**Hand-over note: powered joint for walking robots**

The customer supplies drive components to machine builders. Their buyers build humanoid robots and want one flat robot joint actuator for hip and knee. It must carry the next limb itself and have its drive electronics inside. They expect to take 500 a year.

**Duty**
- 20 Nm continuous at 190 rpm, enough to hold 6.8 kg on a level 0.3 m arm.
- 50 Nm for 3 s when the robot catches itself.
- 1,000 N sideways at the output face.
- Turns endlessly both ways.
- The leg must yield when it is shoved, so the load has to be able to turn the motor.
- Lost motion at the output of 0.4° at most.
- The robot must know the limb's angle at switch-on without moving.
- The robots hang in a cradle when off, so holding a pose without power isn't needed.

**Room**
- At most 135 mm across and 65 mm long.
- At most 1.5 kg.

**Fits to (fixed)**
- Fixed link: nine M3 screws on a 112 mm circle, round a 90 mm pilot.
- Driven link, on the same side: twelve M3 screws on a 48 mm circle, with a 40 mm pilot.
- Supply: 48 V, 480 W at the rated point. The robot fuses the rail and takes back braking energy.
- Power and CAN arrive on one XT30 (2+2) plug.

**Surroundings**
Indoors at 25 °C, some dust, no washing down. Fans are refused because of noise. The fixed link is aluminium and cools about as well as a 300 × 300 × 6 mm plate.

**Service**
Their workshop wants to change the electronics, and to grease whatever needs it, without stripping the whole joint.

**Cost and making**
This is a middle-priced product; cost matters, but a joint that fails in a leg costs more. We are a small precision machining shop. Tooling money covers one dedicated die or mould for the whole product, and assembly is by hand at the bench.

# The design

## What the leg asks of the joint

The rated point is 20 Nm × 19.9 rad/s = 398 W at the output, so 480 W of supply leaves about 80 W of heat to lose without a fan. The peak is 2.5 times the rated torque, but only for 3 s. It sizes teeth, pins and current; the rated point sizes the cooling.

Both links bolt to the same side. The load path should therefore be short: driven link, flange, carrier, bearing, front plate, fixed link. The rear of the housing then carries no joint load.

## Getting 50 Nm into 65 mm of length

| Choice | Option | At the brief's limits | Verdict |
|---|---|---|---|
| Reduction | None | With a gap radius of 60 and a stack of 30, 20 Nm needs 29 kPa of shear in the air gap | 1.7 times the geared motor's 17 kPa, so about three times the heat per volume of winding |
| | About 50:1 | Rotor at 9,500 rpm; its inertia is felt 2,500-fold | Hard to turn from the leg |
| | 6:1, one planetary stage | Rotor at 1,140 rpm; inertia felt 36-fold | Chosen |
| Place of the gears | Behind the motor | Adds the stage's 15 mm: 70 mm | Too long |
| | In the stator's bore | 55 mm | Chosen |
| Rotor | Inside the stator | A stator 12 deep moves the gap from radius 48 to 40, and torque falls to 0.69 | Lost torque |
| | Outside | Gap at radius 48 | Chosen |
| Output bearing | Two 6810 ball bearings | 6 mm longer; centres only 7 apart | 10 Nm of tilt puts 1.4 kN on each |
| | One crossed roller, 50 × 66 × 8 | Takes radial load and tilt in 8 mm | Chosen |

The drum comes out at 120 × 55 mm.

## Four planets, and why the ratio stops at 6

A sun of 18 teeth, planets of 36 and a ring of 90, at module 0.6, give 6:1. At peak each sun mesh carries 50 / 6 / 4 / 0.0054 m = 386 N; three planets would raise that to 514 N. Four planets sit close: centres are 22.9 apart and tips 22.4 across. Shifting the planets by -0.3 module leaves 0.47 mm between neighbours instead of 0.11. A 7:1 stage in the same ring would make them collide.

Tooth bending is about 386 / (9.7 × 0.6 × 0.33) = 200 MPa, which calls for case-hardened steel. The case is only 0.12 deep, so that small teeth keep a tough core.

The ring gear takes 41.7 Nm. Six spring pins at radius 30.5 share it at 228 N each. They give a little to errors in the holes, while the ring's outside does the centring.

## From planet pins to the driven link

Each pin carries 50 / 4 / 0.0162 m = 772 N, so it is held at both ends, in carrier and carrier plate. Its front end also runs into a tight socket in the flange. If the screwed joint slips, the pins alone carry the peak at 772 / (6 × 1.9) = 68 MPa. The price is that the sockets are reamed through the carrier's holes, so flange and carrier stay a marked pair.

The 1,000 N acts 10 mm in front of the bearing's middle. The equivalent load is 1,000 + 2 × 10,000 / 57.7 = 1,350 N, against a rating of 7,200 N. A picked shim lets the retainer nip the outer ring by 0.02 to 0.04.

## Motor and heat

With 3% lost in the gears, the motor must give 3.4 Nm rated and 8.6 Nm at peak. It has 36 slots and 42 poles, a stack of 14 and an air gap of 0.5. I estimate 0.23 Nm per peak ampere when hot: about 10.7 A rms rated and 27 A rms at peak. The motor connector carries 15 A, and 30 A for short times. At standstill one phase can hold the crest: 15.1 A rated and 38 A at peak, with twice its share of the heat. So a larger connector must be chosen. With 0.165 ohm a phase, the copper loses 3 × 10.7² × 0.165 = 57 W.

That heat sets the layout. The stator is bonded on a tube that is one piece with the front plate, and the front plate bolts to the aluminium link. The rotor runs in a 688 bearing in the carrier and a 6803 in the shell's floor, 28 mm apart, preloaded by a wave washer.

## Knowing the angle, with no cable across the joint

At 6:1 the rotor's angle fits six output positions, so the output needs its own sensor. A thin shaft runs from the flange back through the hollow sun and carries a magnet to the driver board. A second magnet, a ring on the rotor's hub, serves commutation. Both chips sit on the board. Nothing electrical turns with the output, so it can turn endlessly.

The rotor closes the motor's rear, so the phase leads leave at the front and must pass round the spinning rim. A guard with one groove per lead keeps them off it. They then pass a grommet to plugs that reach out over a notch of the board.

## Pieces and how 500 a year are made

| Pieces | Material | Process and what it asks |
|---|---|---|
| Front plate, retainer, shell | 7075 | Turned and milled, anodised |
| Output flange | 7075 | Turned, milled, reamed with its carrier, nickel plated |
| Carrier, carrier plate, rotor disc | 7075 | Turned and milled; the disc also has a broached spline |
| Rear cover, feedback cup | 6061 | Turned, the cover also milled; anodised |
| Planets, sun shaft | 16MnCr5 | Turned, hobbed, hardened; bores and seats ground |
| Planet pins | 16MnCr5 | Turned, hardened under the needles, ground |
| Ring gear | 42CrMo4 | Turned, broached, drilled |
| Laminations | M270-35A | Stamped |
| Rotor yoke | S235 | Turned, zinc plated |
| Feedback shaft; guide bush | 303; phosphor bronze | Turned; the shaft also ground |
| Dust shield; thermal pad, grommet | 5052; silicone, EPDM | Cut from sheet |
| Lead guard | PA12 | Printed from powder |
| Driver board | FR4 | Six layers, assembled |

The one die goes to the laminations: 39 a motor is 19,500 a year. No housing piece reaches a number that would earn a casting tool.

Bought: bearings, magnets, wire, slot insulation powder, thermistor, star splice and its cap, connectors, spring pins, washers, shims, standoffs, inserts and screws.

## Putting it together, and opening it again

1. Ring gear, spring pins and shim go into the front plate; the wound stator is bonded on its tube.
2. Carrier, pins, planets, plate, output bearing and flange are built as one group. The pins stand on an anvil while the flange is pressed on, so no force passes the rollers.
3. This group goes in, then the retainer.
4. The rotor is let down on a mandrel by three jack screws, against the magnets' pull.
5. Lead guard, shell, feedback shaft, board and cover follow.

For the electronics, four screws free the cover. For grease, the flange comes off the front with its feedback shaft, and four 6 mm holes in the carrier lead to the gears. Once the flange's own screws are out, four M3 x 12 screws in its jack holes bear on the carrier and push it off the planet pins. The driven link's face covers these holes in use.

## Check against the brief

| Target | Verdict |
|---|---|
| 135 × 65 mm | Met: 120 × 55 |
| 1.5 kg | Not shown: 1.2 kg planned, but nearer 1.4 kg by the pieces' volumes, too close for an estimate; to be weighed, and the front plate lightened if it is over |
| 20 Nm at 190 rpm, 6.8 kg at 0.3 m | To be tested on the cooling link, turning and at standstill |
| 50 Nm for 3 s | Not shown: the sums above leave out the notch at the tooth root, uneven sharing between planets and the pins' bending, which must be worked out; the motor connector must grow; current and heating to be tested |
| 1,000 N sideways | Met: the bearing sees 1,350 N equivalent on 7,200 N; with the peak torque the worst pin bears 772 + 250 N in its socket, or 90 MPa against some 460 MPa of yield in 7075 |
| Endless turning | Met |
| Yields to a shove | To be tested; 6:1 allows it |
| Lost motion 0.4° | To be tested; tooth clearance gives 0.08 / 16.2 rad = 0.28°, which leaves 0.03 mm at the pins for bearing play and tooth errors; these must be added up before release |
| Angle at switch-on | Met by the output sensor |
| 48 V, 480 W | 398 + 80 = 478 W estimated; to be tested |
| No fan | Met |
| Some dust | To be tested: the output bearing is sealed, but the connector window and an opening in the front plate aren't; a seal and a plug for them must be drawn |
| Link patterns, pilots and plug | Met: M3, nine on 112 round 90 and twelve on 48 round 40; XT30 (2+2) |
| Service | Electronics: met, behind four screws. Grease: not shown, as the flange must go back on at 0.6 kN a pin without the anvil; drawing it on by its own screws has to be tried |
| One die or mould | Met: the lamination die |
| Middle price | Not costed; the pieces and the two broaches must be priced |
| Assembly by hand | Not shown: the steps suit a bench with a small press and an oven, but their time must be measured |

Trade-offs, not all of them settled:
- Without a cooling link the driver turns the current down; I expect about 14 Nm in free air.
- There is no brake, so the joint goes limp without power. If the rail fails while the robot stands, it can fall on someone, and braked joints wouldn't keep it balanced, so this stays open: the buyer must be asked whether the robot can keep the rail up until it sits. Until that is answered, the joint's manual must demand that a standing robot is roped or that people stay out of reach of its fall.
- There is a dust shield, but no sealing grade.
- The flange's link holes end blind, 4.5 deep in its 6. Were they open behind, a screw that is too long would jack the flange off and the leg could then come loose. The floor of 1.5 bears the 2.3 kN of a bottomed M3 screw at 2,300 / (π × 2.5 × 1.5) = 195 MPa of shear. The price is a short thread: the fitting drawing limits the screws' reach to between 3 and 4, as one that bottoms doesn't clamp the link.
- The gears have little radial play, so some sets may show a tight spot. The run-in must find it, and a planet is then swapped.

design.py (build123d, millimetres) builds the pieces and their assembly, and ends with product, the parts list, where each made piece names the folder of its shop programs. Its other words: bodies: what moves as one, the first standing still; joins: how the copies of a body hold; joints: a tree, each at 0 in the pose drawn; flexible: thin and springy; couples: gears, screws, belts and cables; cables: drawn only; order: each copy with the way it comes from, and how far; show: about six seconds of the product at work; stands: false if it is held, hung or bolted down; mounted: what a wall, door or bench holds; part_of: the larger machine; in_place: wound, tied or threaded where it sits; yearly: how many are made in a year; spec: the ratings, loads, sizes and flows of such a product; drives: what moves each axis; tools: tool points with their payload; tolerances: datums, sizes and fits that matter, by piece. Part 1 of 2:

FILE: design.py
"""Flat robot joint actuator: outer-rotor motor, 6:1 planetary stage in the stator's bore, driver in the rear cover."""
import math

from build123d import *


# Levels along the axis, from the cover's rear face. The large pieces share this origin.
Z_SHELL, Z_PLATE, Z_FACE, Z_BOSS, Z_FLANGE = 15, 42.5, 50.5, 53, 55

# Outside
BODY_D, COVER_D, BOSS_D, FLANGE_D = 120, 102, 90, 57
RIM_R = 56
RIM_SCREWS, RIM_START = 6, 30
NOTCH_W, NOTCH_DEPTH = 7, 3.5
MOUNT_HOLES = 9
BOSS_SCREWS, BOSS_SCREW_R, BOSS_SINK_D = 10, 38, 7.4
OBLONG_R, OBLONG_L, OBLONG_W, OBLONG_CORNER, LEAD_ANGLE = 54, 7, 5.5, 2, 180
FLANGE_HOLES, FLANGE_HOLE_R, FLANGE_HOLE_START, FLANGE_HOLE_DEPTH = 12, 24, 15, 4.5
FLANGE_JACK_R, FLANGE_JACK_START = 22.5, 30
RECESS_D, RECESS_DEPTH, CENTRE_D = 40, 1, 10
POST_R, KEYHOLE_W, Z_KEYHOLE = 21, 5.8, 51
PIN_SINK_D = 5
SHIELD_ID, SHIELD_OD, SHIELD_T = 57.8, 65, 1
FLAT_R, WINDOW_W, Z_SILL, PORT_ANGLE = 50, 17, 6, 270

# Edges and fits
EDGE, LEAD_IN = 0.3, 0.5
SLIP, PRESS, BOND, LOOSE = 0.03, 0.02, 0.06, 0.2
BEARING_PRESS, SHAFT_PLAY, BORE_PLAY = 0.01, 0.01, 0.02  # bearing seats: k5 or N6, g5, H7
M3, M25, M2, M3_CLEAR, M25_CLEAR, M2_CLEAR, M3_SINK_D, M25_BORE_D = 3, 2.5, 2, 3.4, 2.9, 2.4, 6.9, 5

# Gearing, ratio 1 + 90 / 18 = 6
MODULE, PRESSURE_ANGLE, SHIFT, BACKLASH = 0.6, 20, 0.3, 0.03
SUN_TEETH, PLANET_TEETH, RING_TEETH = 18, 36, 90
PLANETS, PLANET_START = 4, 45
PLANET_R = MODULE * (SUN_TEETH + PLANET_TEETH) / 2
RATIO = 1 + RING_TEETH / SUN_TEETH
SUN_TIP_R, PLANET_TIP_R = MODULE * (SUN_TEETH / 2 + 1 + SHIFT), MODULE * (PLANET_TEETH / 2 + 1 - SHIFT)
RING_ADDENDUM, RING_DEDENDUM = 0.7, 1.25  # in modules: the short tips stay out of the fillets that the hob leaves on the planets
RING_TIP_R, RING_ROOT_R = MODULE * (RING_TEETH / 2 - SHIFT - RING_ADDENDUM), MODULE * (RING_TEETH / 2 - SHIFT + RING_DEDENDUM)
RING_BACKLASH = 0.07  # off the ring's teeth: the mesh has 0.11 of radial play for the ring's seat, run-out and a warm carrier
TOOTH_DEPTH = 2.25 * MODULE
RING_PHASE = PLANET_START - 180 / RING_TEETH  # a tooth of the ring faces the first planet
Z_TUBE, Z_GEARS, Z_RING_TEETH, Z_CARRIER = 24.5, 28.5, 39, 39.5
PLANET_W, END_PLAY = 9.7, 0.3
CASE_DEPTH = 0.2 * MODULE  # of sun and planets; the teeth keep a tough core up to their tips
PIN_D, Z_PIN_TOP, PIN_THREAD, PIN_END_PLAY = 6, 51.9, 6, 0.4
PIN_L, Z_PIN_SOCKET = Z_PIN_TOP - Z_TUBE, Z_PIN_TOP + PIN_END_PLAY
PIN_NOSE = 0.7  # this chamfer keeps the pin clear of the socket's last 0.5, which the reamer doesn't reach
PIN_COLLAR_D, PIN_COLLAR_T, COLLAR_BORE_D, Z_COLLAR_SEAT = 7.6, 1.3, 8, 41
RING_RIM_D, RING_PLAY, RING_PINS, RING_PIN_R, RING_PIN_HOLE = 61, 0.06, 6, 30.5, 8.5
RING_PIN_D, RING_PIN_L, RING_PIN_WALL, RING_PIN_SLOT = 2.5, 12, 0.5, 0.3  # ISO 8752

# Bearings and washers: bore, outside, width
ROLLER_ID, ROLLER_OD, ROLLER_W, ROLLER_PITCH, ROLLER_D = 50, 66, 8, 57.7, 3  # sealed crossed roller bearing, RA5008 UU size
Z_ROLLER = 41
Z_ROLLER_TOP = Z_ROLLER + ROLLER_W
CLAMP_GAP = 0.4  # the journal's end stays clear of the flange, also with an inner ring that is 0.12 narrow
Z_JOURNAL = Z_ROLLER_TOP - CLAMP_GAP
BEARING_SHIM_T, NIP = 0.2, 0.03  # the shim is picked to the measured ring and bore, so that the seated retainer nips the outer ring by 0.02 to 0.04
Z_RING_RIM, Z_RETAINER = Z_ROLLER - BEARING_SHIM_T, Z_ROLLER_TOP - NIP
PILOT_ID, PILOT_OD, PILOT_W, PILOT_RACE, Z_PILOT = 8, 16, 5, 10.6, 40  # 688
REAR_ID, REAR_OD, REAR_W, REAR_RACE, Z_REAR = 17, 26, 5, 19.9, 12  # 6803
BALL_D = 2.4
NEEDLE_OD, NEEDLE_W, NEEDLE_D, NEEDLES, NEEDLE_WALL = 10, 9, 1.5, 12, 0.5  # HK0609
SHIM_OD, SHIM_T = 12, 0.5  # DIN 988
WAVE_ID, WAVE_OD, WAVE_T, WAVE_HIGH = 22, 25.6, 0.25, 0.7  # 2.1 high when free

# Front plate and retainer
REGISTER_D, Z_REGISTER, RETAINER_BORE_D = 107, 41, 61
SHOULDER_D, GEAR_CASE_BORE_D = 76, 51.6
WALL_D, Z_WALL, Z_SUMP = 54.5, 22.8, 24  # the gear case's rear wall, open only round the rotor's hub
HOLLOW_ID, HOLLOW_OD, Z_RELIEF, Z_HOLLOW = 82, 103, 42.2, 46.3
LEAD_GAP_W, LEAD_GAP_SPAN, LEAD_GAP_R = 7, 18, 51.5
BOSS_THREAD, RIM_THREAD = 5.9, 7.5

# Carrier and flange
CARRIER_SHOULDER_D, CAGE_D, CAGE_BORE_D, PLANET_ROOM_D, PLANET_MOUTH_W = 54, 51, 35, 23.6, 20
FLANGE_PILOT_D, Z_FLANGE_PILOT, POST_THREAD = 14, 46, 8
CARRIER_LAND_D, LAND_GAP, LAND_TOLERANCE = 18, 0.07, 0.02  # level with an inner ring of mean width: the flange's middle rests here once its screws are drawn
Z_CARRIER_LAND = Z_ROLLER_TOP - LAND_GAP
GREASE_HOLE_D, GREASE_HOLE_R = 6, 12.5
HUB_D, HUB_GAP = 17, 0.3

# Motor, 36 slots and 42 poles
STATOR_ID, STATOR_OD, SLOTS, Z_STACK, STACK = 72, 96, 36, 25, 14
LAMINATIONS, LAMINATION_T = 39, 0.35
LAMINATION_PITCH = (STACK - LAMINATION_T) / (LAMINATIONS - 1)  # with their bonding varnish; a sheet more or less makes the stack up to within 0.2
Z_STACK_TOP = Z_STACK + STACK
TOOTH_W, TOOTH_ROOT_R, TOOTH_NECK_R, SHOE_R, SLOT_MOUTH, SLOT_CORNER = 3.6, 38.5, 46.8, 47.2, 2, 0.25
TONGUE_D, TONGUE_H, TONGUE_PLAY = 5, 1, 0.1  # in each sheet's bore: it lines up the slots, clocks the stator and takes its torque
TONGUE_R = STATOR_ID / 2 - TONGUE_H + TONGUE_D / 2
COAT, COAT_INNER_R, COAT_OUTER_R, COIL_PLAY = 0.15, 38.2, 47.4, 0.02
COIL_INNER_R, COIL_OUTER_R, COIL_INNER_T, COIL_OUTER_T = 38.8, 46.5, 1.5, 1.8
END_TURN = 2.2  # the coat, two nested layers of 0.76 over the enamel, and 0.6 of bulge
PHASES, POLES, AIR_GAP, MAGNET_T, MAGNET_W = 3, 42, 0.5, 2, 6
MAGNET_R = STATOR_OD / 2 + AIR_GAP
YOKE_ID = 2 * (MAGNET_R + MAGNET_T)
YOKE_OD, Z_YOKE, Z_YOKE_TOP = 104, 22, 39.5
Z_DISC, Z_DISH, DISC_EDGE, FINGER_H, MAGNET_PLAY = 20, 21.8, 1.2, 1, 0.1
DISC_HOLES, DISC_HOLE_R, DISC_HOLE_D = 6, 31, 25
JACK_HOLES, JACK_R, JACK_START = 3, 34, 180 / DISC_HOLES
HUB_SHOULDER_D, Z_HUB_END = 19.5, 8.9
SPLINE_D, SPLINE_BORE_D = 11.4, 10.3  # the sun's own teeth, topped and pressed into the broached hub: 25 MPa on their flanks at peak torque
SUN_BORE_D, SUN_COLLAR_D = 5, 9.4  # the bore is ground, and slides on a mandrel while the rotor goes in
Z_SUN, Z_SUN_TEETH, Z_SUN_TOP = 19.5, 39.3, 44.6
THERMISTOR_D, THERMISTOR_L, THERMISTOR_R, THERMISTOR_ANGLE = 1.6, 3.5, 46, -20
JUMPER_D, JUMPER_R, JUMPER_PITCH = 1, 43.7, 1.4
STAR_D, STAR_L, SLEEVE_D, SLEEVE_L, SLEEVE_END, STAR_ANGLE = 3, 5, 3.8, 9, 1, 20

# Encoders
# Output: a magnet on the axis gives its chip 68 mT. It lies inside the feedback shaft's end, and so comes out with the flange.
# Rotor: a ring of 14 poles gives its chip 65 to 70 mT all round, and has no field on the axis. One pole pair spans three of the motor's.
# The output's magnet adds 2 mT there, 4 electrical degrees. The driver learns the ring's offset and ripple in one slow turn after a board is fitted.
ROTOR_MAGNET_ID, ROTOR_MAGNET_OD, ROTOR_MAGNET_T, ROTOR_CHIP_R = 15, 21, 2.5, 11
OUTPUT_MAGNET_D, OUTPUT_MAGNET_T, OUTPUT_MAGNET_PLAY, Z_OUTPUT_MAGNET = 3, 2.5, 0.1, 9
Z_RING_SEAT, Z_MAGNET_SEAT = Z_HUB_END + ROTOR_MAGNET_T, Z_OUTPUT_MAGNET + OUTPUT_MAGNET_T
FEEDBACK_D, FEEDBACK_SEAT_D, BUSH_L, BUSH_PLAY = 4.5, 3, 3, 0.1
CUP_BORE_D, CUP_NOSE_D, Z_CUP, Z_CUP_FLOOR, Z_CUP_TOP = 8.6, 7, 45.3, 47.8, 53.6
LEDGE_BORE_D, Z_LEDGE = 8, 47  # the cup goes in from the front, and stops on this ledge in the flange's centre bore

# Shell and cover
Z_SPIGOT, Z_FLOOR, Z_HOUSING_END = 13, 16.5, 10
SPIGOT_D, HOUSING_D, HOUSING_LIP_D, FLOOR_RECESS_D = 98, 31, 22, 70
BAY_R, BAY_W, BAY_CORNER, BAYS = 40.5, 13, 1.5, ((5, 44), (112, 10), (275, 44))  # middle, span
SCALLOP_W, SCALLOP_SPAN, SHELL_WALL = 11, 41, 1.5
SCALLOP_R = BODY_D / 2 - SHELL_WALL - SCALLOP_W / 2
CHANNEL_W, CHANNEL_SPAN, Z_CHANNEL = 25, 22, 16
LEAD_SLOT_R, LEAD_SLOT_L, LEAD_SLOT_W, LEAD_SLOT_CORNER, LINER_WALL = 41.75, 19, 10.5, 3.5, 1.5
COVER_SCREWS, COVER_SCREW_R, COVER_START, COVER_BORE_DEPTH = 4, 46.5, 45, 5
COVER_BORE_D, COVER_FLOOR, COVER_SCALLOP_SPAN = 86, 1.5, 66
COVER_SCALLOP_R = SPIGOT_D / 2 - SCALLOP_W / 2

# Driver board, in its own frame, which is turned so that its notch lies under the motor leads
BOARD_TURN, BOARD_D, BOARD_T, BOARD_HOLE_D = -70, 85, 1.6, 2.7
TAB_W, TAB_R, TAB_CORNER = 21, 47.3, 1
STANDOFF_R, STANDOFF_ANGLES = 38.5, (35, 125, 160, 305)
STANDOFFS = len(STANDOFF_ANGLES)
STANDOFF_L, STANDOFF_AF, STANDOFF_STUD, STANDOFF_THREAD = 6, 5, 4, 4.5
Z_BOARD_TOP = Z_SPIGOT - STANDOFF_L
Z_BOARD = Z_BOARD_TOP - BOARD_T
PAD_AT, PAD_L, PAD_W, PAD_CORNER, PAD_T, PAD_SQUEEZE, LAND_MARGIN = (2, 27), 34, 14, 2, 2, 0.4, 0.5
Z_LAND = Z_BOARD - PAD_T + PAD_SQUEEZE
NOTCH_CORNERS, NOTCH_FILLET = ((-50, -3.2), (-12.5, -3.2), (-12.5, -28), (-5, -36), (-5, -50), (-50, -50)), 1.5

# Sockets: width, length, height; each has its origin under the middle of its mouth and opens toward -y
POWER_SOCKET, POWER_MOUTH_R = (15, 9, 5.2), 49  # XT30 (2+2)
POWER_PINS, CAN_PIN_X, CAN_PITCH = (-4.8, 0.2), 4.8, 2
MOTOR_SOCKET, MOTOR_MOUTH, PHASE_PITCH, MOTOR_PLUG_L = (11.5, 9, 5.2), (-23, -3.2), 3.5, 8  # MR30
SENSOR_SOCKET, SENSOR_MOUTH, SENSOR_PLUG_L = (7.9, 6, 5.5), (-36.5, -2.3), 3.5  # JST PH
SOCKET_WALL, SOCKET_BACK, SOCKET_KEY = 0.6, 1.5, 1.2
LEG_Y, LEG_D, LEG_HOLE_D, LEG_L, CAN_LEG_D = 13.2, 1.6, 1.9, 2.5, 0.7

# Leads and the guard that holds them off the rotor, each in a groove of its own; x runs out through the oblong opening
PHASE_LEAD_D, SENSOR_LEAD_D, LEAD_BEND, LEAD_PITCH, LEADS = 1.55, 1.2, 5, 3.5, PHASES + 1
LEAD_DROP_R, LEAD_RUN_R, Z_LEAD_LOOP = 40.5, 55.4, 2.6
GROOVE_W, GROOVE_DEPTH, GUARD_WALL = 2.2, 2, 1
GUARD_W, GUARD_TIP_R, GUARD_HOOD_R, GUARD_BACK_R, GUARD_EDGE, Z_GUARD_TOP = 18, 35, 48, 56.9, 1.5, 42.3
Z_LEAD_RUN, Z_GUARD_LEG = Z_CHANNEL + GROOVE_DEPTH / 2, Z_CHANNEL + GROOVE_DEPTH + GUARD_WALL
Z_COIL_TOP = Z_STACK_TOP + END_TURN
Z_JUMPER = Z_COIL_TOP + SLEEVE_D / 2
FOOT_INNER_R, FOOT_OUTER_R, FOOT_FROM, FOOT_TO, FOOT_SPREAD, Z_FOOT, GUARD_SCREW_R, GUARD_THREAD = 53.8, 57.9, 8, 16.5, 27, 36.5, 55.8, 5.5
EAR_W, EAR_SPREAD, INSERT_D, INSERT_L = 6.5, 25, 3, 3

# Screws: head diameter, head height, key size, key depth
CAP_HEADS = {M3: (5.5, 3, 2.5, 1.65), M25: (4.5, 2.5, 2, 1.4), M2: (3.8, 2, 1.5, 1.1)}  # ISO 4762
SUNK_HEADS = {M3: (6.72, 1.86, 2, 1.3), M25: (4.7, 1.1, 1.5, 1)}  # ISO 10642, DIN 7991


def polar(radius, angle):
    return radius * math.cos(math.radians(angle)), radius * math.sin(math.radians(angle))


def turned(point, angle):
    c, s = polar(1, angle)
    return point[0] * c - point[1] * s, point[0] * s + point[1] * c


def corner_points(section, k):
    """Corner k of a section (radius, level, chamfer): one point, or both ends of its chamfer."""
    r, z, *cut = section[k % len(section)]
    if not cut:
        return [(r, z)]
    neighbours = section[(k - 1) % len(section)], section[(k + 1) % len(section)]
    shares = [cut[0] / math.dist((r, z), n[:2]) for n in neighbours]
    return [(r + (n[0] - r) * f, z + (n[1] - z) * f) for n, f in zip(neighbours, shares)]


def half_section(section):
    with BuildSketch(Plane.XZ) as sketch:
        with BuildLine():
            Polyline(*[p for k in range(len(section)) for p in corner_points(section, k)], close=True)
        make_face()
    return sketch.sketch


def ring_section(bore, outside, z0, z1, edge):
    return [(bore / 2, z0, edge), (outside / 2, z0, edge), (outside / 2, z1, edge), (bore / 2, z1, edge)]


def arc_slots(radius, span, width, count, start):
    with BuildSketch() as slots:
        for k in range(count):
            SlotArc(Edge.make_three_point_arc(*[polar(radius, start + 360 * k / count + a * span / 2) for a in (-1, 0, 1)]), width)
    return slots.sketch


def flank(teeth, shift, thinning, inner_r, outer_r):
    """One involute flank from inner_r to outer_r, as (radius, angle from the tooth's middle)."""
    alpha, pitch_r = math.radians(PRESSURE_ANGLE), MODULE * teeth / 2
    base_r = pitch_r * math.cos(alpha)
    thick = MODULE * (math.pi / 2 + 2 * shift * math.tan(alpha)) - thinning
    at_base, first = thick / 2 / pitch_r + math.tan(alpha) - alpha, max(base_r, inner_r)
    radii = [first + (outer_r - first) * (k / 4) ** 1.3 for k in range(5)]
    return [(r, math.degrees(at_base - math.tan(math.acos(base_r / r)) + math.acos(base_r / r))) for r in radii]


def gear_outline(teeth, shift, thinning, outer_r):
    # The hob leaves a small radius at the roots
    inner_r, step = outer_r - TOOTH_DEPTH, 360 / teeth
    side = flank(teeth, shift, thinning, inner_r, outer_r)
    foot_r, foot = side[0]
    with BuildLine() as tooth:
        for way in (-1, 1):
            ThreePointArc(*[polar(r, way * a) for r, a in side[::2]])
            if foot_r > inner_r:
                Line(polar(inner_r, way * foot), polar(foot_r, way * foot))
        ThreePointArc(*[polar(outer_r, way * side[-1][1]) for way in (-1, 0, 1)])
        ThreePointArc(*[polar(inner_r, a) for a in (foot, step / 2, step - foot)])
    with BuildSketch() as gear:
        make_face([edge.rotate(Axis.Z, k * step) for k in range(teeth) for edge in tooth.edges()])
    return gear.sketch


# ---- Housing

PLATE_SECTION = [
    (HUB_D / 2 + HUB_GAP, Z_WALL, EDGE), (WALL_D / 2, Z_WALL, EDGE), (WALL_D / 2, Z_TUBE),
    ((STATOR_ID - BOND) / 2, Z_TUBE, LEAD_IN), ((STATOR_ID - BOND) / 2, Z_STACK_TOP),
    (SHOULDER_D / 2, Z_STACK_TOP), (SHOULDER_D / 2, Z_REGISTER), ((REGISTER_D - 2 * SLIP) / 2, Z_REGISTER, LEAD_IN),
    ((REGISTER_D - 2 * SLIP) / 2, Z_PLATE), (BODY_D / 2, Z_PLATE, EDGE), (BODY_D / 2, Z_FACE, EDGE),
    (BOSS_D / 2 + SLIP, Z_FACE, EDGE), (BOSS_D / 2 + SLIP, Z_RETAINER),
    ((ROLLER_OD + BORE_PLAY) / 2, Z_RETAINER, LEAD_IN), ((ROLLER_OD + BORE_PLAY) / 2, Z_GEARS), (GEAR_CASE_BORE_D / 2, Z_GEARS, EDGE),
    (GEAR_CASE_BORE_D / 2, Z_SUMP), (HUB_D / 2 + HUB_GAP, Z_SUMP)]


def rim_notches():
    with BuildSketch() as notches:
        with PolarLocations(RIM_R + NOTCH_W / 2, RIM_SCREWS, RIM_START):
            SlotCenterToCenter(NOTCH_W, NOTCH_W)
    return notches.sketch


def oblong():
    with BuildSketch() as opening:
        with PolarLocations(OBLONG_R, 1, LEAD_ANGLE):
            RectangleRounded(OBLONG_W, OBLONG_L, OBLONG_CORNER)
    return opening.sketch


def lead_gap():
    return arc_slots(LEAD_GAP_R, LEAD_GAP_SPAN, LEAD_GAP_W, 1, LEAD_ANGLE)


def guard_screws(angle=LEAD_ANGLE):
    return [polar(GUARD_SCREW_R, angle + side * FOOT_SPREAD / 2) for side in (-1, 1)]


def ear_screws(angle=LEAD_ANGLE):
    return [turned((LEAD_SLOT_R, side * EAR_SPREAD / 2), angle) for side in (-1, 1)]


def annulus(bore, outside):
    with BuildSketch() as ring:
        Circle(outside / 2)
        Circle(bore / 2, mode=Mode.SUBTRACT)
    return ring.sketch


def make_front_plate():
    with BuildPart() as plate:
        revolve(half_section(PLATE_SECTION), Axis.Z)
        extrude(Pos(Z=Z_REGISTER) * annulus(SHOULDER_D, HOLLOW_OD), Z_RELIEF - Z_REGISTER, dir=(0, 0, 1), mode=Mode.SUBTRACT)  # 1 of air over the end turns
        extrude(Pos(Z=Z_REGISTER) * annulus(HOLLOW_ID, HOLLOW_OD), Z_HOLLOW - Z_REGISTER, dir=(0, 0, 1), mode=Mode.SUBTRACT)  # room for the winding's joints
        extrude(Pos(Z=Z_REGISTER) * lead_gap(), Z_HOLLOW - Z_REGISTER, dir=(0, 0, 1), mode=Mode.SUBTRACT)
        extrude(Pos(Z=Z_FACE) * oblong(), Z_FACE - Z_REGISTER, dir=(0, 0, -1), mode=Mode.SUBTRACT)
        extrude(Pos(Z=Z_FACE) * rim_notches(), NOTCH_DEPTH, dir=(0, 0, -1), mode=Mode.SUBTRACT)
        with Locations((0, 0, Z_FACE)):
            with PolarLocations(RIM_R, RIM_SCREWS, RIM_START):
                Hole(M3_CLEAR / 2)
            with PolarLocations(RIM_R, MOUNT_HOLES):  # M3, for the fixed link
                CounterSinkHole(M3 / 2, M3 / 2 + EDGE, counter_sink_angle=90)
        with Locations((0, 0, Z_RETAINER)):
            with PolarLocations(BOSS_SCREW_R, BOSS_SCREWS):
                Hole(M3 / 2, BOSS_THREAD)
        with BuildSketch(Plane.XY.offset(Z_TUBE)):  # spring pins of the ring gear
            with PolarLocations(RING_PIN_R, RING_PINS):
                Circle(RING_PIN_D / 2)
        extrude(amount=Z_GEARS - Z_TUBE, mode=Mode.SUBTRACT)
        with BuildSketch(Plane.XY.offset(Z_TUBE)):  # groove for the stator's tongue
            with Locations((TONGUE_R, 0)):
                Circle(TONGUE_D / 2)
        extrude(amount=Z_STACK_TOP - Z_TUBE, mode=Mode.SUBTRACT)
        with BuildSketch(Plane.XY.offset(Z_PLATE)):  # M2, for the lead guard
            with Locations(*guard_screws()):
                Circle(M2 / 2)
        extrude(amount=GUARD_THREAD, mode=Mode.SUBTRACT)
    return plate.part


# The retainer is let into the front plate and lies flat on it under its screws
RETAINER_SECTION = [
    (RETAINER_BORE_D / 2, Z_RETAINER, EDGE), (BOSS_D / 2, Z_RETAINER, EDGE), (BOSS_D / 2, Z_BOSS, EDGE),
    ((SHIELD_OD + LOOSE) / 2, Z_BOSS, EDGE), ((SHIELD_OD + LOOSE) / 2, Z_BOSS - SHIELD_T), (RETAINER_BORE_D / 2, Z_BOSS - SHIELD_T)]


def make_bearing_retainer():
    with BuildPart() as retainer:
        revolve(half_section(RETAINER_SECTION), Axis.Z)
        with Locations((0, 0, Z_BOSS)):
            with PolarLocations(BOSS_SCREW_R, BOSS_SCREWS):
                CounterSinkHole(M3_CLEAR / 2, BOSS_SINK_D / 2, counter_sink_angle=90)
    return retainer.part


def make_dust_shield():
    with BuildPart() as shield:
        extrude(annulus(SHIELD_ID, SHIELD_OD), SHIELD_T, dir=(0, 0, 1))
    return shield.part


SHELL_SECTION = [
    (HOUSING_LIP_D / 2, Z_HOUSING_END), (HOUSING_D / 2, Z_HOUSING_END, LEAD_IN), (HOUSING_D / 2, Z_SPIGOT),
    ((SPIGOT_D - 2 * SLIP) / 2, Z_SPIGOT, LEAD_IN), ((SPIGOT_D - 2 * SLIP) / 2, Z_SHELL), (BODY_D / 2, Z_SHELL, LEAD_IN),
    (BODY_D / 2, Z_PLATE, EDGE), (REGISTER_D / 2, Z_PLATE, EDGE), (REGISTER_D / 2, Z_FLOOR),
    ((REAR_OD + BORE_PLAY) / 2, Z_FLOOR, LEAD_IN), ((REAR_OD + BORE_PLAY) / 2, Z_REAR - WAVE_HIGH), (HOUSING_LIP_D / 2, Z_REAR - WAVE_HIGH)]


def shell_scallops():
    return arc_slots(SCALLOP_R, SCALLOP_SPAN, SCALLOP_W, RIM_SCREWS, RIM_START + 180 / RIM_SCREWS)


def floor_recess():
    with BuildSketch() as recess:
        Circle(FLOOR_RECESS_D / 2)
        for middle, span in BAYS:
            add(arc_slots(BAY_R, span, BAY_W, 1, middle))
        fillet([v for v in recess.vertices() if math.isclose(math.hypot(v.X, v.Y), FLOOR_RECESS_D / 2, abs_tol=0.01)], BAY_CORNER)
        Circle(HOUSING_D / 2, mode=Mode.SUBTRACT)
    return recess.sketch


def lead_channel():
    return arc_slots(BODY_D / 2 - SHELL_WALL - CHANNEL_W / 2, CHANNEL_SPAN, CHANNEL_W, 1, LEAD_ANGLE)


def lead_slot():
    with BuildSketch() as slot:
        with PolarLocations(LEAD_SLOT_R, 1, LEAD_ANGLE):
            RectangleRounded(LEAD_SLOT_W, LEAD_SLOT_L, LEAD_SLOT_CORNER)
    return slot.sketch


def standoff_places(turn=0):
    return [polar(STANDOFF_R, angle + turn) for angle in STANDOFF_ANGLES]


def make_shell():
    with BuildPart() as shell:
        revolve(half_section(SHELL_SECTION), Axis.Z)
        extrude(Pos(Z=Z_FLOOR) * shell_scallops(), Z_PLATE - Z_FLOOR, dir=(0, 0, 1), mode=Mode.SUBTRACT)  # ribs stay for the rim screws
        extrude(Pos(Z=Z_SPIGOT) * floor_recess(), Z_SHELL - Z_SPIGOT, dir=(0, 0, 1), mode=Mode.SUBTRACT)  # pads stay for the screws
        extrude(Pos(Z=Z_CHANNEL) * lead_channel(), Z_FLOOR - Z_CHANNEL, dir=(0, 0, 1), mode=Mode.SUBTRACT)  # seat of the lead guard
        extrude(Pos(Z=Z_SPIGOT) * lead_slot(), Z_FLOOR - Z_SPIGOT, dir=(0, 0, 1), mode=Mode.SUBTRACT)
        with Locations((0, 0, Z_PLATE)):
            with PolarLocations(RIM_R, RIM_SCREWS, RIM_START):
                Hole(M3 / 2, RIM_THREAD)
        with Locations((0, 0, Z_FLOOR)):
            with PolarLocations(COVER_SCREW_R, COVER_SCREWS, COVER_START):
                Hole(M25 / 2, Z_FLOOR - Z_SPIGOT)
            with Locations(*standoff_places(BOARD_TURN)):
                Hole(M25 / 2, Z_FLOOR - Z_SPIGOT)
            with Locations(*ear_screws()):
                Hole(M2_CLEAR / 2, Z_FLOOR - Z_SPIGOT)
    return shell.part


COVER_SECTION = [
    (0, 0), (COVER_D / 2, 0, LEAD_IN), (COVER_D / 2, Z_SHELL, EDGE), (SPIGOT_D / 2, Z_SHELL, EDGE), (SPIGOT_D / 2, Z_SPIGOT),
    (COVER_BORE_D / 2, Z_SPIGOT, LEAD_IN), (COVER_BORE_D / 2, Z_LAND), (0, Z_LAND)]


def cover_scallops():
    return arc_slots(COVER_SCALLOP_R, COVER_SCALLOP_SPAN, SCALLOP_W, COVER_SCREWS, COVER_START + 180 / COVER_SCREWS)


def cover_land():
    with BuildSketch() as land:
        with Locations(Rot(Z=BOARD_TURN) * Pos(*PAD_AT)):
            RectangleRounded(PAD_L + 2 * LAND_MARGIN, PAD_W + 2 * LAND_MARGIN, PAD_CORNER + LAND_MARGIN)
    return land.sketch


def cover_pocket():
    with BuildSketch() as pocket:
        Circle(COVER_BORE_D / 2)
        add(cover_scallops())
        add(cover_land(), mode=Mode.SUBTRACT)
    return pocket.sketch


def make_rear_cover():
    with BuildPart() as cover:
        revolve(half_section(COVER_SECTION), Axis.Z)
        extrude(Pos(Z=COVER_FLOOR) * cover_pocket(), Z_SHELL - COVER_FLOOR, dir=(0, 0, 1), mode=Mode.SUBTRACT)  # the land cools the power stage
        with BuildSketch():  # flat round the socket
            with PolarLocations(FLAT_R, 1, PORT_ANGLE):
                Rectangle(COVER_D, COVER_D, align=(Align.MIN, Align.CENTER))
        extrude(amount=Z_SHELL, mode=Mode.SUBTRACT)
        with BuildSketch(Plane.XY.offset(Z_SILL)):  # socket window, 1 clear of the socket below and beside it
            with PolarLocations(FLAT_R, 1, PORT_ANGLE):
                Rectangle(SCALLOP_W, WINDOW_W)
        extrude(amount=Z_SHELL - Z_SILL, mode=Mode.SUBTRACT)
        with Locations(Plane.XY.rotated((180, 0, 0))):  # screws from behind
            with PolarLocations(COVER_SCREW_R, COVER_SCREWS, COVER_START):
                CounterBoreHole(M25_CLEAR / 2, M25_BORE_D / 2, COVER_BORE_DEPTH)
    return cover.part


# ---- Output

FLANGE_SECTION = [
    (LEDGE_BORE_D / 2, Z_FLANGE_PILOT, EDGE), ((FLANGE_PILOT_D - SLIP) / 2, Z_FLANGE_PILOT, LEAD_IN), ((FLANGE_PILOT_D - SLIP) / 2, Z_ROLLER_TOP),
    (FLANGE_D / 2, Z_ROLLER_TOP, LEAD_IN), (FLANGE_D / 2, Z_FLANGE, LEAD_IN), (RECESS_D / 2, Z_FLANGE, EDGE),
    (RECESS_D / 2, Z_FLANGE - RECESS_DEPTH), (CENTRE_D / 2, Z_FLANGE - RECESS_DEPTH, EDGE), (CENTRE_D / 2, Z_LEDGE), (LEDGE_BORE_D / 2, Z_LEDGE)]


def keyhole_mouths():
    with BuildSketch() as mouths:
        with PolarLocations(POST_R - KEYHOLE_W / 2, PLANETS):
            SlotCenterToCenter(KEYHOLE_W, KEYHOLE_W)
    return mouths.sketch


def make_output_flange():
    with BuildPart() as flange:
        revolve(half_section(FLANGE_SECTION), Axis.Z)
        extrude(Pos(Z=Z_FLANGE) * keyhole_mouths(), RECESS_DEPTH, dir=(0, 0, -1), mode=Mode.SUBTRACT)
        with Locations((0, 0, Z_FLANGE)):
            with PolarLocations(FLANGE_HOLE_R, FLANGE_HOLES, FLANGE_HOLE_START):  # M3, for the driven link; blind, so that a long screw can't jack the flange off. The thread is milled to 4
                CounterSinkHole(M3 / 2, M3 / 2 + EDGE / 2, FLANGE_HOLE_DEPTH, 90)
            with PolarLocations(FLANGE_JACK_R, PLANETS, FLANGE_JACK_START):  # M3, for the jack screws that bear on the carrier's end and push the flange off the pins
                CounterSinkHole(M3 / 2, M3 / 2 + EDGE / 2, counter_sink_angle=90)
            with PolarLocations(POST_R, PLANETS):
                CounterBoreHole(M3_CLEAR / 2, KEYHOLE_W / 2, Z_FLANGE - Z_KEYHOLE)
        with Locations((0, 0, Z_FLANGE - RECESS_DEPTH)):
            with PolarLocations(PLANET_R, PLANETS, PLANET_START):
                CounterSinkHole(M25_CLEAR / 2, PIN_SINK_D / 2, counter_sink_angle=90)
        with Locations(Plane.XY.offset(Z_ROLLER_TOP).location * Rot(X=180)):  # the planet pins drive the flange in these sockets, tight at the sides and free at the ends
            with PolarLocations(PLANET_R, PLANETS, PLANET_START):
                CounterSinkHole((PIN_D - PRESS) / 2, PIN_D / 2 + EDGE, Z_PIN_SOCKET - Z_ROLLER_TOP, 90)
    return flange.part


CARRIER_SECTION = [
    (CAGE_BORE_D / 2, Z_GEARS), (CAGE_D / 2, Z_GEARS, EDGE), (CAGE_D / 2, Z_CARRIER), (CARRIER_SHOULDER_D / 2, Z_CARRIER, EDGE),
    (CARRIER_SHOULDER_D / 2, Z_ROLLER), ((ROLLER_ID - SHAFT_PLAY) / 2, Z_ROLLER), ((ROLLER_ID - SHAFT_PLAY) / 2, Z_JOURNAL, LEAD_IN),
    (CARRIER_LAND_D / 2, Z_JOURNAL), (CARRIER_LAND_D / 2, Z_CARRIER_LAND), (FLANGE_PILOT_D / 2, Z_CARRIER_LAND, EDGE),
    (FLANGE_PILOT_D / 2, Z_PILOT + PILOT_W), ((PILOT_OD - BEARING_PRESS) / 2, Z_PILOT + PILOT_W),
    ((PILOT_OD - BEARING_PRESS) / 2, Z_CARRIER, EDGE), (CAGE_BORE_D / 2, Z_CARRIER)]


def make_carrier():
    with BuildPart() as carrier:
        revolve(half_section(CARRIER_SECTION), Axis.Z)
        with BuildSketch(Plane.XY.offset(Z_GEARS)):  # four posts stay between the planets
            with PolarLocations(PLANET_R, PLANETS, PLANET_START):
                Circle(PLANET_ROOM_D / 2)
                Rectangle(PLANET_ROOM_D / 2, PLANET_MOUTH_W, align=(Align.MIN, Align.CENTER))  # blunts the posts' edges
        extrude(amount=Z_CARRIER - Z_GEARS, mode=Mode.SUBTRACT)
        with BuildSketch(Plane.XY.offset(Z_CARRIER)):  # seats of the pins' collars
            with PolarLocations(PLANET_R, PLANETS, PLANET_START):
                Circle(COLLAR_BORE_D / 2)
        extrude(amount=Z_COLLAR_SEAT - Z_CARRIER, mode=Mode.SUBTRACT)
        with Locations(Plane.XY.offset(Z_COLLAR_SEAT).location * Rot(X=180)):
            with PolarLocations(PLANET_R, PLANETS, PLANET_START):
                CounterSinkHole((PIN_D - PRESS) / 2, PIN_D / 2 + EDGE, counter_sink_angle=90)
        with Locations((0, 0, Z_JOURNAL)):
            with PolarLocations(GREASE_HOLE_R, PLANETS):  # the gears are greased through these while the flange is off
                Hole(GREASE_HOLE_D / 2, Z_JOURNAL - Z_CARRIER)
            with PolarLocations(POST_R, PLANETS):
                Hole(M3 / 2, POST_THREAD)
        with BuildSketch(Plane.XY.offset(Z_GEARS)):
            with PolarLocations(POST_R, PLANETS):
                Circle(M3 / 2)
        extrude(amount=POST_THREAD, mode=Mode.SUBTRACT)
    return carrier.part


CARRIER_PLATE_SECTION = ring_section(HUB_D + 2 * HUB_GAP, CAGE_D, Z_TUBE, Z_GEARS, EDGE)


def make_carrier_plate():
    with BuildPart() as plate:
        revolve(half_section(CARRIER_PLATE_SECTION), Axis.Z)
        with Locations(Plane.XY.offset(Z_TUBE).location * Rot(X=180)):
            with PolarLocations(PLANET_R, PLANETS, PLANET_START):
                Hole((PIN_D + PRESS) / 2)
            with PolarLocations(POST_R, PLANETS):
                CounterSinkHole(M3_CLEAR / 2, M3_SINK_D / 2, counter_sink_angle=90)
    return plate.part


PIN_SHOULDER = Z_COLLAR_SEAT - Z_TUBE
PIN_SECTION = [
    (0, 0), (PIN_D / 2, 0, LEAD_IN), (PIN_D / 2, PIN_SHOULDER - PIN_COLLAR_T), (PIN_COLLAR_D / 2, PIN_SHOULDER - PIN_COLLAR_T),
    (PIN_COLLAR_D / 2, PIN_SHOULDER), (PIN_D / 2, PIN_SHOULDER), (PIN_D / 2, PIN_L, PIN_NOSE), (0, PIN_L)]


def make_planet_pin():
    with BuildPart() as pin:
        revolve(half_section(PIN_SECTION), Axis.Z)
        with Locations((0, 0, PIN_L)):
            Hole(M25 / 2, PIN_THREAD)
    return pin.part


# ---- Gears

PLANET_SECTION = ring_section(NEEDLE_OD - BEARING_PRESS, 2 * PLANET_TIP_R, 0, PLANET_W, EDGE)


def make_planet():
    with BuildPart() as planet:
        revolve(half_section(PLANET_SECTION), Axis.Z)
        with BuildSketch():
            Circle(PLANET_TIP_R + MODULE)
            add(gear_outline(PLANET_TEETH, -SHIFT, BACKLASH, PLANET_TIP_R), mode=Mode.SUBTRACT)
        extrude(amount=PLANET_W, mode=Mode.SUBTRACT)
    return planet.part


SUN_SECTION = [
    (SUN_BORE_D / 2, Z_SUN, EDGE), ((SPLINE_D + PRESS) / 2, Z_SUN, LEAD_IN), ((SPLINE_D + PRESS) / 2, Z_GEARS), (SUN_TIP_R, Z_GEARS),
    (SUN_TIP_R, Z_SUN_TEETH, EDGE), (SUN_COLLAR_D / 2, Z_SUN_TEETH), (SUN_COLLAR_D / 2, Z_PILOT), ((PILOT_ID - SHAFT_PLAY) / 2, Z_PILOT),
    ((PILOT_ID - SHAFT_PLAY) / 2, Z_SUN_TOP, LEAD_IN), (SUN_BORE_D / 2, Z_SUN_TOP, EDGE)]


def make_sun_shaft():
    with BuildPart() as sun:
        revolve(half_section(SUN_SECTION), Axis.Z)
        with BuildSketch(Plane.XY.offset(Z_SUN)):
            Circle(SUN_TIP_R + MODULE)
            add(gear_outline(SUN_TEETH, SHIFT, BACKLASH, SUN_TIP_R), mode=Mode.SUBTRACT)
        extrude(amount=Z_SUN_TEETH - Z_SUN, mode=Mode.SUBTRACT)
    return sun.part


# The ring gear is centred by its outside, in the output bearing's bore, to about a third of the mesh's radial play. Its spring pins take the torque, and give to the holes' errors
RING_SECTION = [
    (RING_TIP_R, Z_GEARS, EDGE), ((ROLLER_OD - RING_PLAY) / 2, Z_GEARS, LEAD_IN), ((ROLLER_OD - RING_PLAY) / 2, Z_RING_RIM, EDGE),
    (RING_RIM_D / 2, Z_RING_RIM, EDGE), (RING_RIM_D / 2, Z_RING_TEETH), (RING_TIP_R, Z_RING_TEETH, EDGE)]


def make_ring_gear():
    with BuildPart() as ring:
        revolve(half_section(RING_SECTION), Axis.Z)
        with BuildSketch(Plane.XY.offset(Z_GEARS)):
            add(gear_outline(RING_TEETH, -SHIFT, -RING_BACKLASH, RING_ROOT_R), rotation=RING_PHASE)
        extrude(amount=Z_RING_TEETH - Z_GEARS, mode=Mode.SUBTRACT)
        with BuildSketch(Plane.XY.offset(Z_GEARS)):
            with PolarLocations(RING_PIN_R, RING_PINS):
                Circle(RING_PIN_D / 2)
        extrude(amount=RING_PIN_HOLE, mode=Mode.SUBTRACT)
    return ring.part


# ---- Motor

def slot_outline():
    """A stator slot about +x, as corners (x, y, radius); its mouth runs out past the rim."""
    half = [(*turned((TOOTH_ROOT_R, -TOOTH_W / 2), 180 / SLOTS), SLOT_CORNER), (*turned((TOOTH_NECK_R, -TOOTH_W / 2), 180 / SLOTS), SLOT_CORNER),
            (SHOE_R, SLOT_MOUTH / 2, SLOT_CORNER), (STATOR_OD / 2 + AIR_GAP, SLOT_MOUTH / 2, SLOT_CORNER)]
    return [(x, -y, r) for x, y, r in half] + half[::-1]


def stator_slots(inset=0):
    with BuildSketch() as slot:
        with BuildLine():
            FilletPolyline(*[p[:2] for p in slot_outline()], radius=SLOT_CORNER, close=True)
        make_face()
        if inset:
            offset(amount=-inset)
    with BuildSketch() as slots:
        with PolarLocations(0, SLOTS, 180 / SLOTS):
            add(slot.sketch)
    return slots.sketch


def lamination_outline():
    with BuildSketch() as outline:
        add(annulus(STATOR_ID, STATOR_OD))
        with Locations((TONGUE_R, 0)):
            Circle((TONGUE_D - TONGUE_PLAY) / 2)
        add(stator_slots(), mode=Mode.SUBTRACT)
    return outline.sketch


def make_lamination():
    with BuildPart() as lamination:
        extrude(lamination_outline(), LAMINATION_T, dir=(0, 0, 1))
    return lamination.part


def make_slot_insulation():
    """Epoxy powder, fused over the slots and both ends of the bonded stack; bore, seat and rim are masked."""
    with BuildPart() as coat:
        with BuildSketch(Plane.XY.offset(-COAT)):
            add(annulus(2 * COAT_INNER_R, 2 * COAT_OUTER_R))
            add(stator_slots(COAT), mode=Mode.SUBTRACT)
        extrude(amount=STACK + 2 * COAT)
        extrude(lamination_outline(), STACK, dir=(0, 0, 1), mode=Mode.SUBTRACT)
    return coat.part


def make_coil():
    # Ten turns of two 0.71 wires in two layers round one tooth, as one body
    with BuildPart() as coil:
        for radius, side in ((COIL_INNER_R, COIL_INNER_T), (COIL_OUTER_R, COIL_OUTER_T)):
            with BuildSketch(Plane.YZ.offset(radius)):
                RectangleRounded(TOOTH_W + 2 * side, STACK + 2 * END_TURN, COIL_INNER_T)
        loft(ruled=True)
        with BuildSketch(Plane.YZ):
            Rectangle(TOOTH_W + 2 * (COAT + COIL_PLAY), STACK + 2 * (COAT + COIL_PLAY))
        extrude(amount=STATOR_OD / 2, mode=Mode.SUBTRACT)
    return coil.part


def make_thermistor():
    with BuildPart() as bead:
        with BuildSketch(Plane.YZ.offset(-THERMISTOR_L / 2)):
            Circle(THERMISTOR_D / 2)
        extrude(amount=THERMISTOR_L)
        fillet(bead.edges().filter_by(GeomType.CIRCLE), EDGE)
    return bead.part


def make_star_splice():
    """The crimp that joins the ends of the three phases."""
    with BuildPart() as splice:
        with BuildSketch(Plane.XY.offset(SLEEVE_END)):
            Circle(STAR_D / 2)
        extrude(amount=STAR_L)
    return splice.part


def make_splice_sleeve():
    """A closed cap over the crimp and the bared wire ends; the winding's varnish soaks and bonds it."""
    with BuildPart() as sleeve:
        with BuildSketch():
            Circle(SLEEVE_D / 2)
        extrude(amount=SLEEVE_L)
        fillet(sleeve.edges().sort_by(Axis.Z)[0], SLEEVE_END)
        with Locations((0, 0, SLEEVE_L)):
            Hole((STAR_D + BOND) / 2, SLEEVE_L - SLEEVE_END)
    return sleeve.part


YOKE_SECTION = ring_section(YOKE_ID, YOKE_OD, Z_YOKE, Z_YOKE_TOP, EDGE)


def make_rotor_yoke():
    with BuildPart() as yoke:
        revolve(half_section(YOKE_SECTION), Axis.Z)
    return yoke.part


def make_pole_magnet():
    with BuildPart() as magnet:
        with BuildSketch():
            Circle((YOKE_ID - BOND) / 2)
            Circle(MAGNET_R, mode=Mode.SUBTRACT)
            Rectangle(YOKE_ID, MAGNET_W, align=(Align.MIN, Align.CENTER), mode=Mode.INTERSECT)
        extrude(amount=STACK)
    return magnet.part


Z_FINGERS = Z_STACK + FINGER_H
DISC_SECTION = [
    (SPLINE_BORE_D / 2, Z_HUB_END, EDGE), ((ROTOR_MAGNET_ID - BOND) / 2, Z_HUB_END, EDGE), ((ROTOR_MAGNET_ID - BOND) / 2, Z_RING_SEAT),
    ((REAR_ID + BEARING_PRESS) / 2, Z_RING_SEAT, LEAD_IN), ((REAR_ID + BEARING_PRESS) / 2, Z_REAR + REAR_W),
    (HUB_SHOULDER_D / 2, Z_REAR + REAR_W), (HUB_SHOULDER_D / 2, Z_DISC), (YOKE_OD / 2, Z_DISC, DISC_EDGE), (YOKE_OD / 2, Z_YOKE),
    ((YOKE_ID - BOND) / 2, Z_YOKE), ((YOKE_ID - BOND) / 2, Z_FINGERS, EDGE), (HUB_D / 2, Z_FINGERS), (HUB_D / 2, Z_GEARS, EDGE),
    (SPLINE_BORE_D / 2, Z_GEARS, LEAD_IN)]

def make_rotor_disc():
    with BuildPart() as disc:
        revolve(half_section(DISC_SECTION), Axis.Z)
        with BuildSketch(Plane.XY.offset(Z_DISH)):  # dish round the end turns
            Circle(MAGNET_R)
            Circle(HUB_D / 2, mode=Mode.SUBTRACT)
        extrude(amount=Z_FINGERS - Z_DISH, mode=Mode.SUBTRACT)
        with BuildSketch(Plane.XY.offset(Z_STACK)):  # the fingers that stay space and drive the magnets
            with PolarLocations(YOKE_ID / 2, POLES):
                Rectangle(MAGNET_W, MAGNET_W + MAGNET_PLAY)
        extrude(amount=FINGER_H, mode=Mode.SUBTRACT)
        with Locations((0, 0, Z_DISH)):
            with PolarLocations(DISC_HOLE_R, DISC_HOLES):
                Hole(DISC_HOLE_D / 2)
            with PolarLocations(JACK_R, JACK_HOLES, JACK_START):  # M3, for the jack screws that lower and lift the rotor against the magnets' pull
                Hole(M3 / 2)
        with BuildSketch(Plane.XY.offset(Z_HUB_END)):  # spline
            add(gear_outline(SUN_TEETH, SHIFT, BACKLASH, SUN_TIP_R))
            Circle(SPLINE_D / 2, mode=Mode.INTERSECT)
        extrude(amount=Z_GEARS - Z_HUB_END, mode=Mode.SUBTRACT)
    return disc.part


# ---- Output encoder

CUP_SECTION = [
    ((FEEDBACK_SEAT_D - PRESS) / 2, Z_CUP, EDGE), (CUP_NOSE_D / 2, Z_CUP, EDGE), (CUP_NOSE_D / 2, Z_LEDGE), ((CENTRE_D - BOND) / 2, Z_LEDGE, EDGE),
    ((CENTRE_D - BOND) / 2, Z_CUP_TOP, EDGE), (CUP_BORE_D / 2, Z_CUP_TOP), (CUP_BORE_D / 2, Z_CUP_FLOOR), ((FEEDBACK_SEAT_D - PRESS) / 2, Z_CUP_FLOOR)]


def make_feedback_cup():
    with BuildPart() as cup:
        revolve(half_section(CUP_SECTION), Axis.Z)
    return cup.part


MAGNET_POCKET_D = OUTPUT_MAGNET_D + OUTPUT_MAGNET_PLAY
FEEDBACK_SECTION = [
    (0, Z_MAGNET_SEAT), (MAGNET_POCKET_D / 2, Z_MAGNET_SEAT), (MAGNET_POCKET_D / 2, Z_OUTPUT_MAGNET), (FEEDBACK_D / 2, Z_OUTPUT_MAGNET, EDGE),
    (FEEDBACK_D / 2, Z_CUP), (FEEDBACK_SEAT_D / 2, Z_CUP), (FEEDBACK_SEAT_D / 2, Z_CUP_FLOOR, EDGE), (0, Z_CUP_FLOOR)]


def make_feedback_shaft():
    with BuildPart() as shaft:
        revolve(half_section(FEEDBACK_SECTION), Axis.Z)
    return shaft.part


BUSH_SECTION = ring_section(FEEDBACK_D + BUSH_PLAY, SPLINE_BORE_D - BOND, Z_SUN - BUSH_L, Z_SUN, EDGE)


def make_guide_bush():
    with BuildPart() as bush:
        revolve(half_section(BUSH_SECTION), Axis.Z)
    return bush.part


def make_rotor_encoder_magnet():
    with BuildPart() as magnet:
        revolve(half_section(ring_section(ROTOR_MAGNET_ID, ROTOR_MAGNET_OD, 0, ROTOR_MAGNET_T, 0.2)), Axis.Z)
    return magnet.part


def make_output_encoder_magnet():
    with BuildPart() as magnet:
        with BuildSketch():
            Circle(OUTPUT_MAGNET_D / 2)
        extrude(amount=OUTPUT_MAGNET_T)
        chamfer(magnet.edges().filter_by(GeomType.CIRCLE), 0.2)
    return magnet.part


# ---- Electrics

def board_outline():
    with BuildSketch() as outline:
        Circle(BOARD_D / 2)
        with Locations(Rot(Z=PORT_ANGLE - BOARD_TURN)):  # tab under the power socket
            Rectangle(TAB_R, TAB_W, align=(Align.MIN, Align.CENTER))
        fillet([v for v in outline.vertices() if abs(turned((v.X, v.Y), BOARD_TURN - PORT_ANGLE)[1]) < TAB_W * 0.6 and v.X > 0], TAB_CORNER)
        Polygon(*NOTCH_CORNERS[::-1], align=None, mode=Mode.SUBTRACT)  # fingers pass on both sides of each plug, and the leads' slack lies here
        fillet([v for v in outline.vertices() if v.X < 0 and v.Y < 0], NOTCH_FILLET)
    return outline.sketch


def make_driver_board():
    with BuildPart() as board:
        extrude(board_outline(), BOARD_T, dir=(0, 0, 1))
        with Locations(*standoff_places()):
            Hole(BOARD_HOLE_D / 2)
        with Locations(*[turned((x, LEG_Y - POWER_MOUTH_R), PORT_ANGLE + 90 - BOARD_TURN) for x in POWER_PINS]):
            Hole(LEG_HOLE_D / 2)
        with Locations((MOTOR_MOUTH[0], MOTOR_MOUTH[1] + LEG_Y)):
            with GridLocations(PHASE_PITCH, 0, PHASES, 1):
                Hole(LEG_HOLE_D / 2)
    return board.part


def make_thermal_pad():
    with BuildPart() as pad:
        with BuildSketch():
            RectangleRounded(PAD_L, PAD_W, PAD_CORNER)
        extrude(amount=PAD_T)
    return pad.part


GUARD_SECTION = [
    (GUARD_TIP_R, Z_CHANNEL), (GUARD_BACK_R, Z_CHANNEL, GUARD_EDGE), (GUARD_BACK_R, Z_GUARD_TOP), (GUARD_HOOD_R, Z_GUARD_TOP),
    (GUARD_HOOD_R, Z_GUARD_LEG), (GUARD_TIP_R, Z_GUARD_LEG)]
FOOT_SECTION = [(FOOT_INNER_R, Z_FOOT), (FOOT_OUTER_R, Z_FOOT, LEAD_IN), (FOOT_OUTER_R, Z_PLATE), (FOOT_INNER_R, Z_PLATE)]


def within_leads(inset):
    """What the leads run round, from the floor over the rotor's rim to the winding, less an inset."""
    with BuildSketch(Plane.XZ) as room:
        with Locations((0, (Z_LEAD_RUN + Z_JUMPER) / 2)):
            RectangleRounded(2 * (LEAD_RUN_R - inset), Z_JUMPER - Z_LEAD_RUN - 2 * inset, LEAD_BEND - inset)
    return room.sketch


def make_lead_guard():
    """A ribbed clasp round the rotor's rim, screwed to the front plate at its feet and to the shell's floor at its ears."""
    with BuildPart() as grooves:
        with Locations((0, 0, Z_SHELL)):
            with GridLocations(0, LEAD_PITCH, 1, LEADS):
                Box(BODY_D, GROOVE_W, Z_FACE - Z_SHELL, align=(Align.CENTER, Align.CENTER, Align.MIN))
        extrude(within_leads(GROOVE_DEPTH / 2), GUARD_W, both=True, mode=Mode.SUBTRACT)
    with BuildPart() as guard:
        extrude(half_section(GUARD_SECTION), GUARD_W / 2, both=True)
        extrude(within_leads(GROOVE_DEPTH / 2 + GUARD_WALL), GUARD_W, both=True, mode=Mode.SUBTRACT)
        for start in (FOOT_FROM, -FOOT_TO):
            revolve(half_section(FOOT_SECTION).rotate(Axis.Z, start), Axis.Z, FOOT_TO - FOOT_FROM)
        with BuildSketch(Plane.XY.offset(Z_CHANNEL)):  # ears
            with Locations((LEAD_SLOT_R, 0)):
                SlotCenterToCenter(EAR_SPREAD, EAR_W, rotation=90)
            with Locations(*ear_screws(0)):
                Circle(INSERT_D / 2, mode=Mode.SUBTRACT)
        extrude(amount=Z_GUARD_LEG - Z_CHANNEL)
        add(grooves.part, mode=Mode.SUBTRACT)
        with Locations((0, 0, Z_PLATE)):
            with Locations(*guard_screws(0)):
                Hole(M2_CLEAR / 2, Z_PLATE - Z_FOOT)
    return guard.part


def make_slot_grommet():
    with BuildPart() as grommet:
        with BuildSketch():
            RectangleRounded(LEAD_SLOT_W, LEAD_SLOT_L, LEAD_SLOT_CORNER)
            offset(amount=-LINER_WALL, mode=Mode.SUBTRACT)
        extrude(amount=Z_CHANNEL - Z_SPIGOT)
    return grommet.part


def keyed_face(size, inset):
    """The face of a socket or plug on the plane of its mouth; one cut corner keys it."""
    width, _, height = size
    with BuildSketch(Plane.XZ) as face:
        with Locations((0, height / 2)):
            Rectangle(width - 2 * inset, height - 2 * inset)
        chamfer(face.vertices().group_by(Axis.X)[0].sort_by(Axis.Y)[-1], SOCKET_KEY - inset / 2)
    return face.sketch


def contact(x, start, height, end, foot, diameter):
    """A contact that runs back from start to end, and bends down to the board."""
    with BuildPart() as pin:
        with BuildLine():
            FilletPolyline((x, start, height), (x, end, height), (x, end, -foot), radius=diameter)
        with BuildSketch(Plane.XZ.offset(-start)):
            with Locations((x, height)):
                Circle(diameter / 2)
        sweep()
    return pin.part


def socket(size, contacts=()):
    with BuildPart() as housing:
        extrude(keyed_face(size, 0), size[1], dir=(0, 1, 0))
        extrude(keyed_face(size, SOCKET_WALL), size[1] - SOCKET_BACK, dir=(0, 1, 0), mode=Mode.SUBTRACT)
        for pin in contacts:
            add(pin)
    return housing.part


def plug(size, length):
    with BuildPart() as housing:
        extrude(keyed_face(size, SOCKET_WALL), size[1] - SOCKET_BACK, dir=(0, 1, 0))
        extrude(keyed_face(size, 0.1), length, dir=(0, -1, 0))
    return housing.part


def make_power_socket():
    middle = POWER_SOCKET[2] / 2  # the CAN legs and two retaining tabs also go through the board
    return socket(POWER_SOCKET, [*[contact(x, SOCKET_BACK, middle, LEG_Y, LEG_L, LEG_D) for x in POWER_PINS],
                                 *[contact(CAN_PIN_X, SOCKET_BACK, middle + (0.5 - k) * CAN_PITCH, LEG_Y - k * CAN_PITCH, 0, CAN_LEG_D) for k in (0, 1)]])


def make_motor_socket():
    return socket(MOTOR_SOCKET, [contact(k * PHASE_PITCH, MOTOR_SOCKET[1] - SOCKET_BACK / 2, MOTOR_SOCKET[2] / 2, LEG_Y, LEG_L, LEG_D) for k in (-1, 0, 1)])


def make_motor_plug():
    return plug(MOTOR_SOCKET, MOTOR_PLUG_L)


def make_sensor_socket():
    return socket(SENSOR_SOCKET)


def make_sensor_plug():
    return plug(SENSOR_SOCKET, SENSOR_PLUG_L)


# ---- Standard parts

def bearing_ring(section):
    with BuildPart() as ring:
        revolve(half_section(section), Axis.Z)
    return ring.part


def make_output_bearing_outer():
    land, half, middle = ROLLER_PITCH / 2 + 0.25, ROLLER_D / math.sqrt(2), ROLLER_W / 2
    return bearing_ring([(land, 0), (ROLLER_OD / 2, 0, 0.4), (ROLLER_OD / 2, ROLLER_W, 0.4), (land, ROLLER_W),
                         (land, middle + half), (land + half, middle), (land, middle - half)])


def make_output_bearing_inner():
    # The row of crossed rollers is one ridge on this ring, and the two seals are its lands
    pitch, half, middle = ROLLER_PITCH / 2, ROLLER_D / math.sqrt(2), ROLLER_W / 2
    return bearing_ring([(ROLLER_ID / 2, 0, 0.4), (pitch - 0.25, 0), (pitch - 0.25, middle - half), (pitch, middle - half), (pitch + half, middle),
                         (pitch, middle + half), (pitch - 0.25, middle + half), (pitch - 0.25, ROLLER_W), (ROLLER_ID / 2, ROLLER_W, 0.4)])


def ball_row(bore, outside, width):
    with BuildSketch(Plane.XZ) as ball:
        with Locations(((bore + outside) / 4, width / 2)):
            Circle(BALL_D / 2)
    return ball.sketch


def ball_inner(bore, race, outside, width):
    with BuildPart() as ring:
        revolve(half_section([(bore / 2, 0, EDGE), (race / 2, 0), (race / 2, width), (bore / 2, width, EDGE)]), Axis.Z)
        revolve(ball_row(bore, outside, width), Axis.Z, mode=Mode.SUBTRACT)
    return ring.part


def ball_outer(bore, race, outside, width):
    # Balls and shields are one with this ring
    with BuildPart() as ring:
        revolve(half_section([(race / 2 + 0.2, 0), (outside / 2, 0, EDGE), (outside / 2, width, EDGE), (race / 2 + 0.2, width)]), Axis.Z)
        revolve(ball_row(bore, outside, width), Axis.Z)
    return ring.part


def make_pilot_bearing_inner():
    return ball_inner(PILOT_ID, PILOT_RACE, PILOT_OD, PILOT_W)


def make_pilot_bearing_outer():
    return ball_outer(PILOT_ID, PILOT_RACE, PILOT_OD, PILOT_W)


def make_rear_bearing_inner():
    return ball_inner(REAR_ID, REAR_RACE, REAR_OD, REAR_W)


def make_rear_bearing_outer():
    return ball_outer(REAR_ID, REAR_RACE, REAR_OD, REAR_W)


def make_needle_cup():
    with BuildPart() as cup:
        Cylinder(NEEDLE_OD / 2, NEEDLE_W)
        fillet(cup.edges().filter_by(GeomType.CIRCLE), 0.8 * NEEDLE_WALL)
        Cylinder(NEEDLE_OD / 2 - NEEDLE_WALL, NEEDLE_W - 2 * NEEDLE_WALL, mode=Mode.SUBTRACT)
        Cylinder(PIN_D / 2 + 0.2 * NEEDLE_D, NEEDLE_W, mode=Mode.SUBTRACT)
    return cup.part
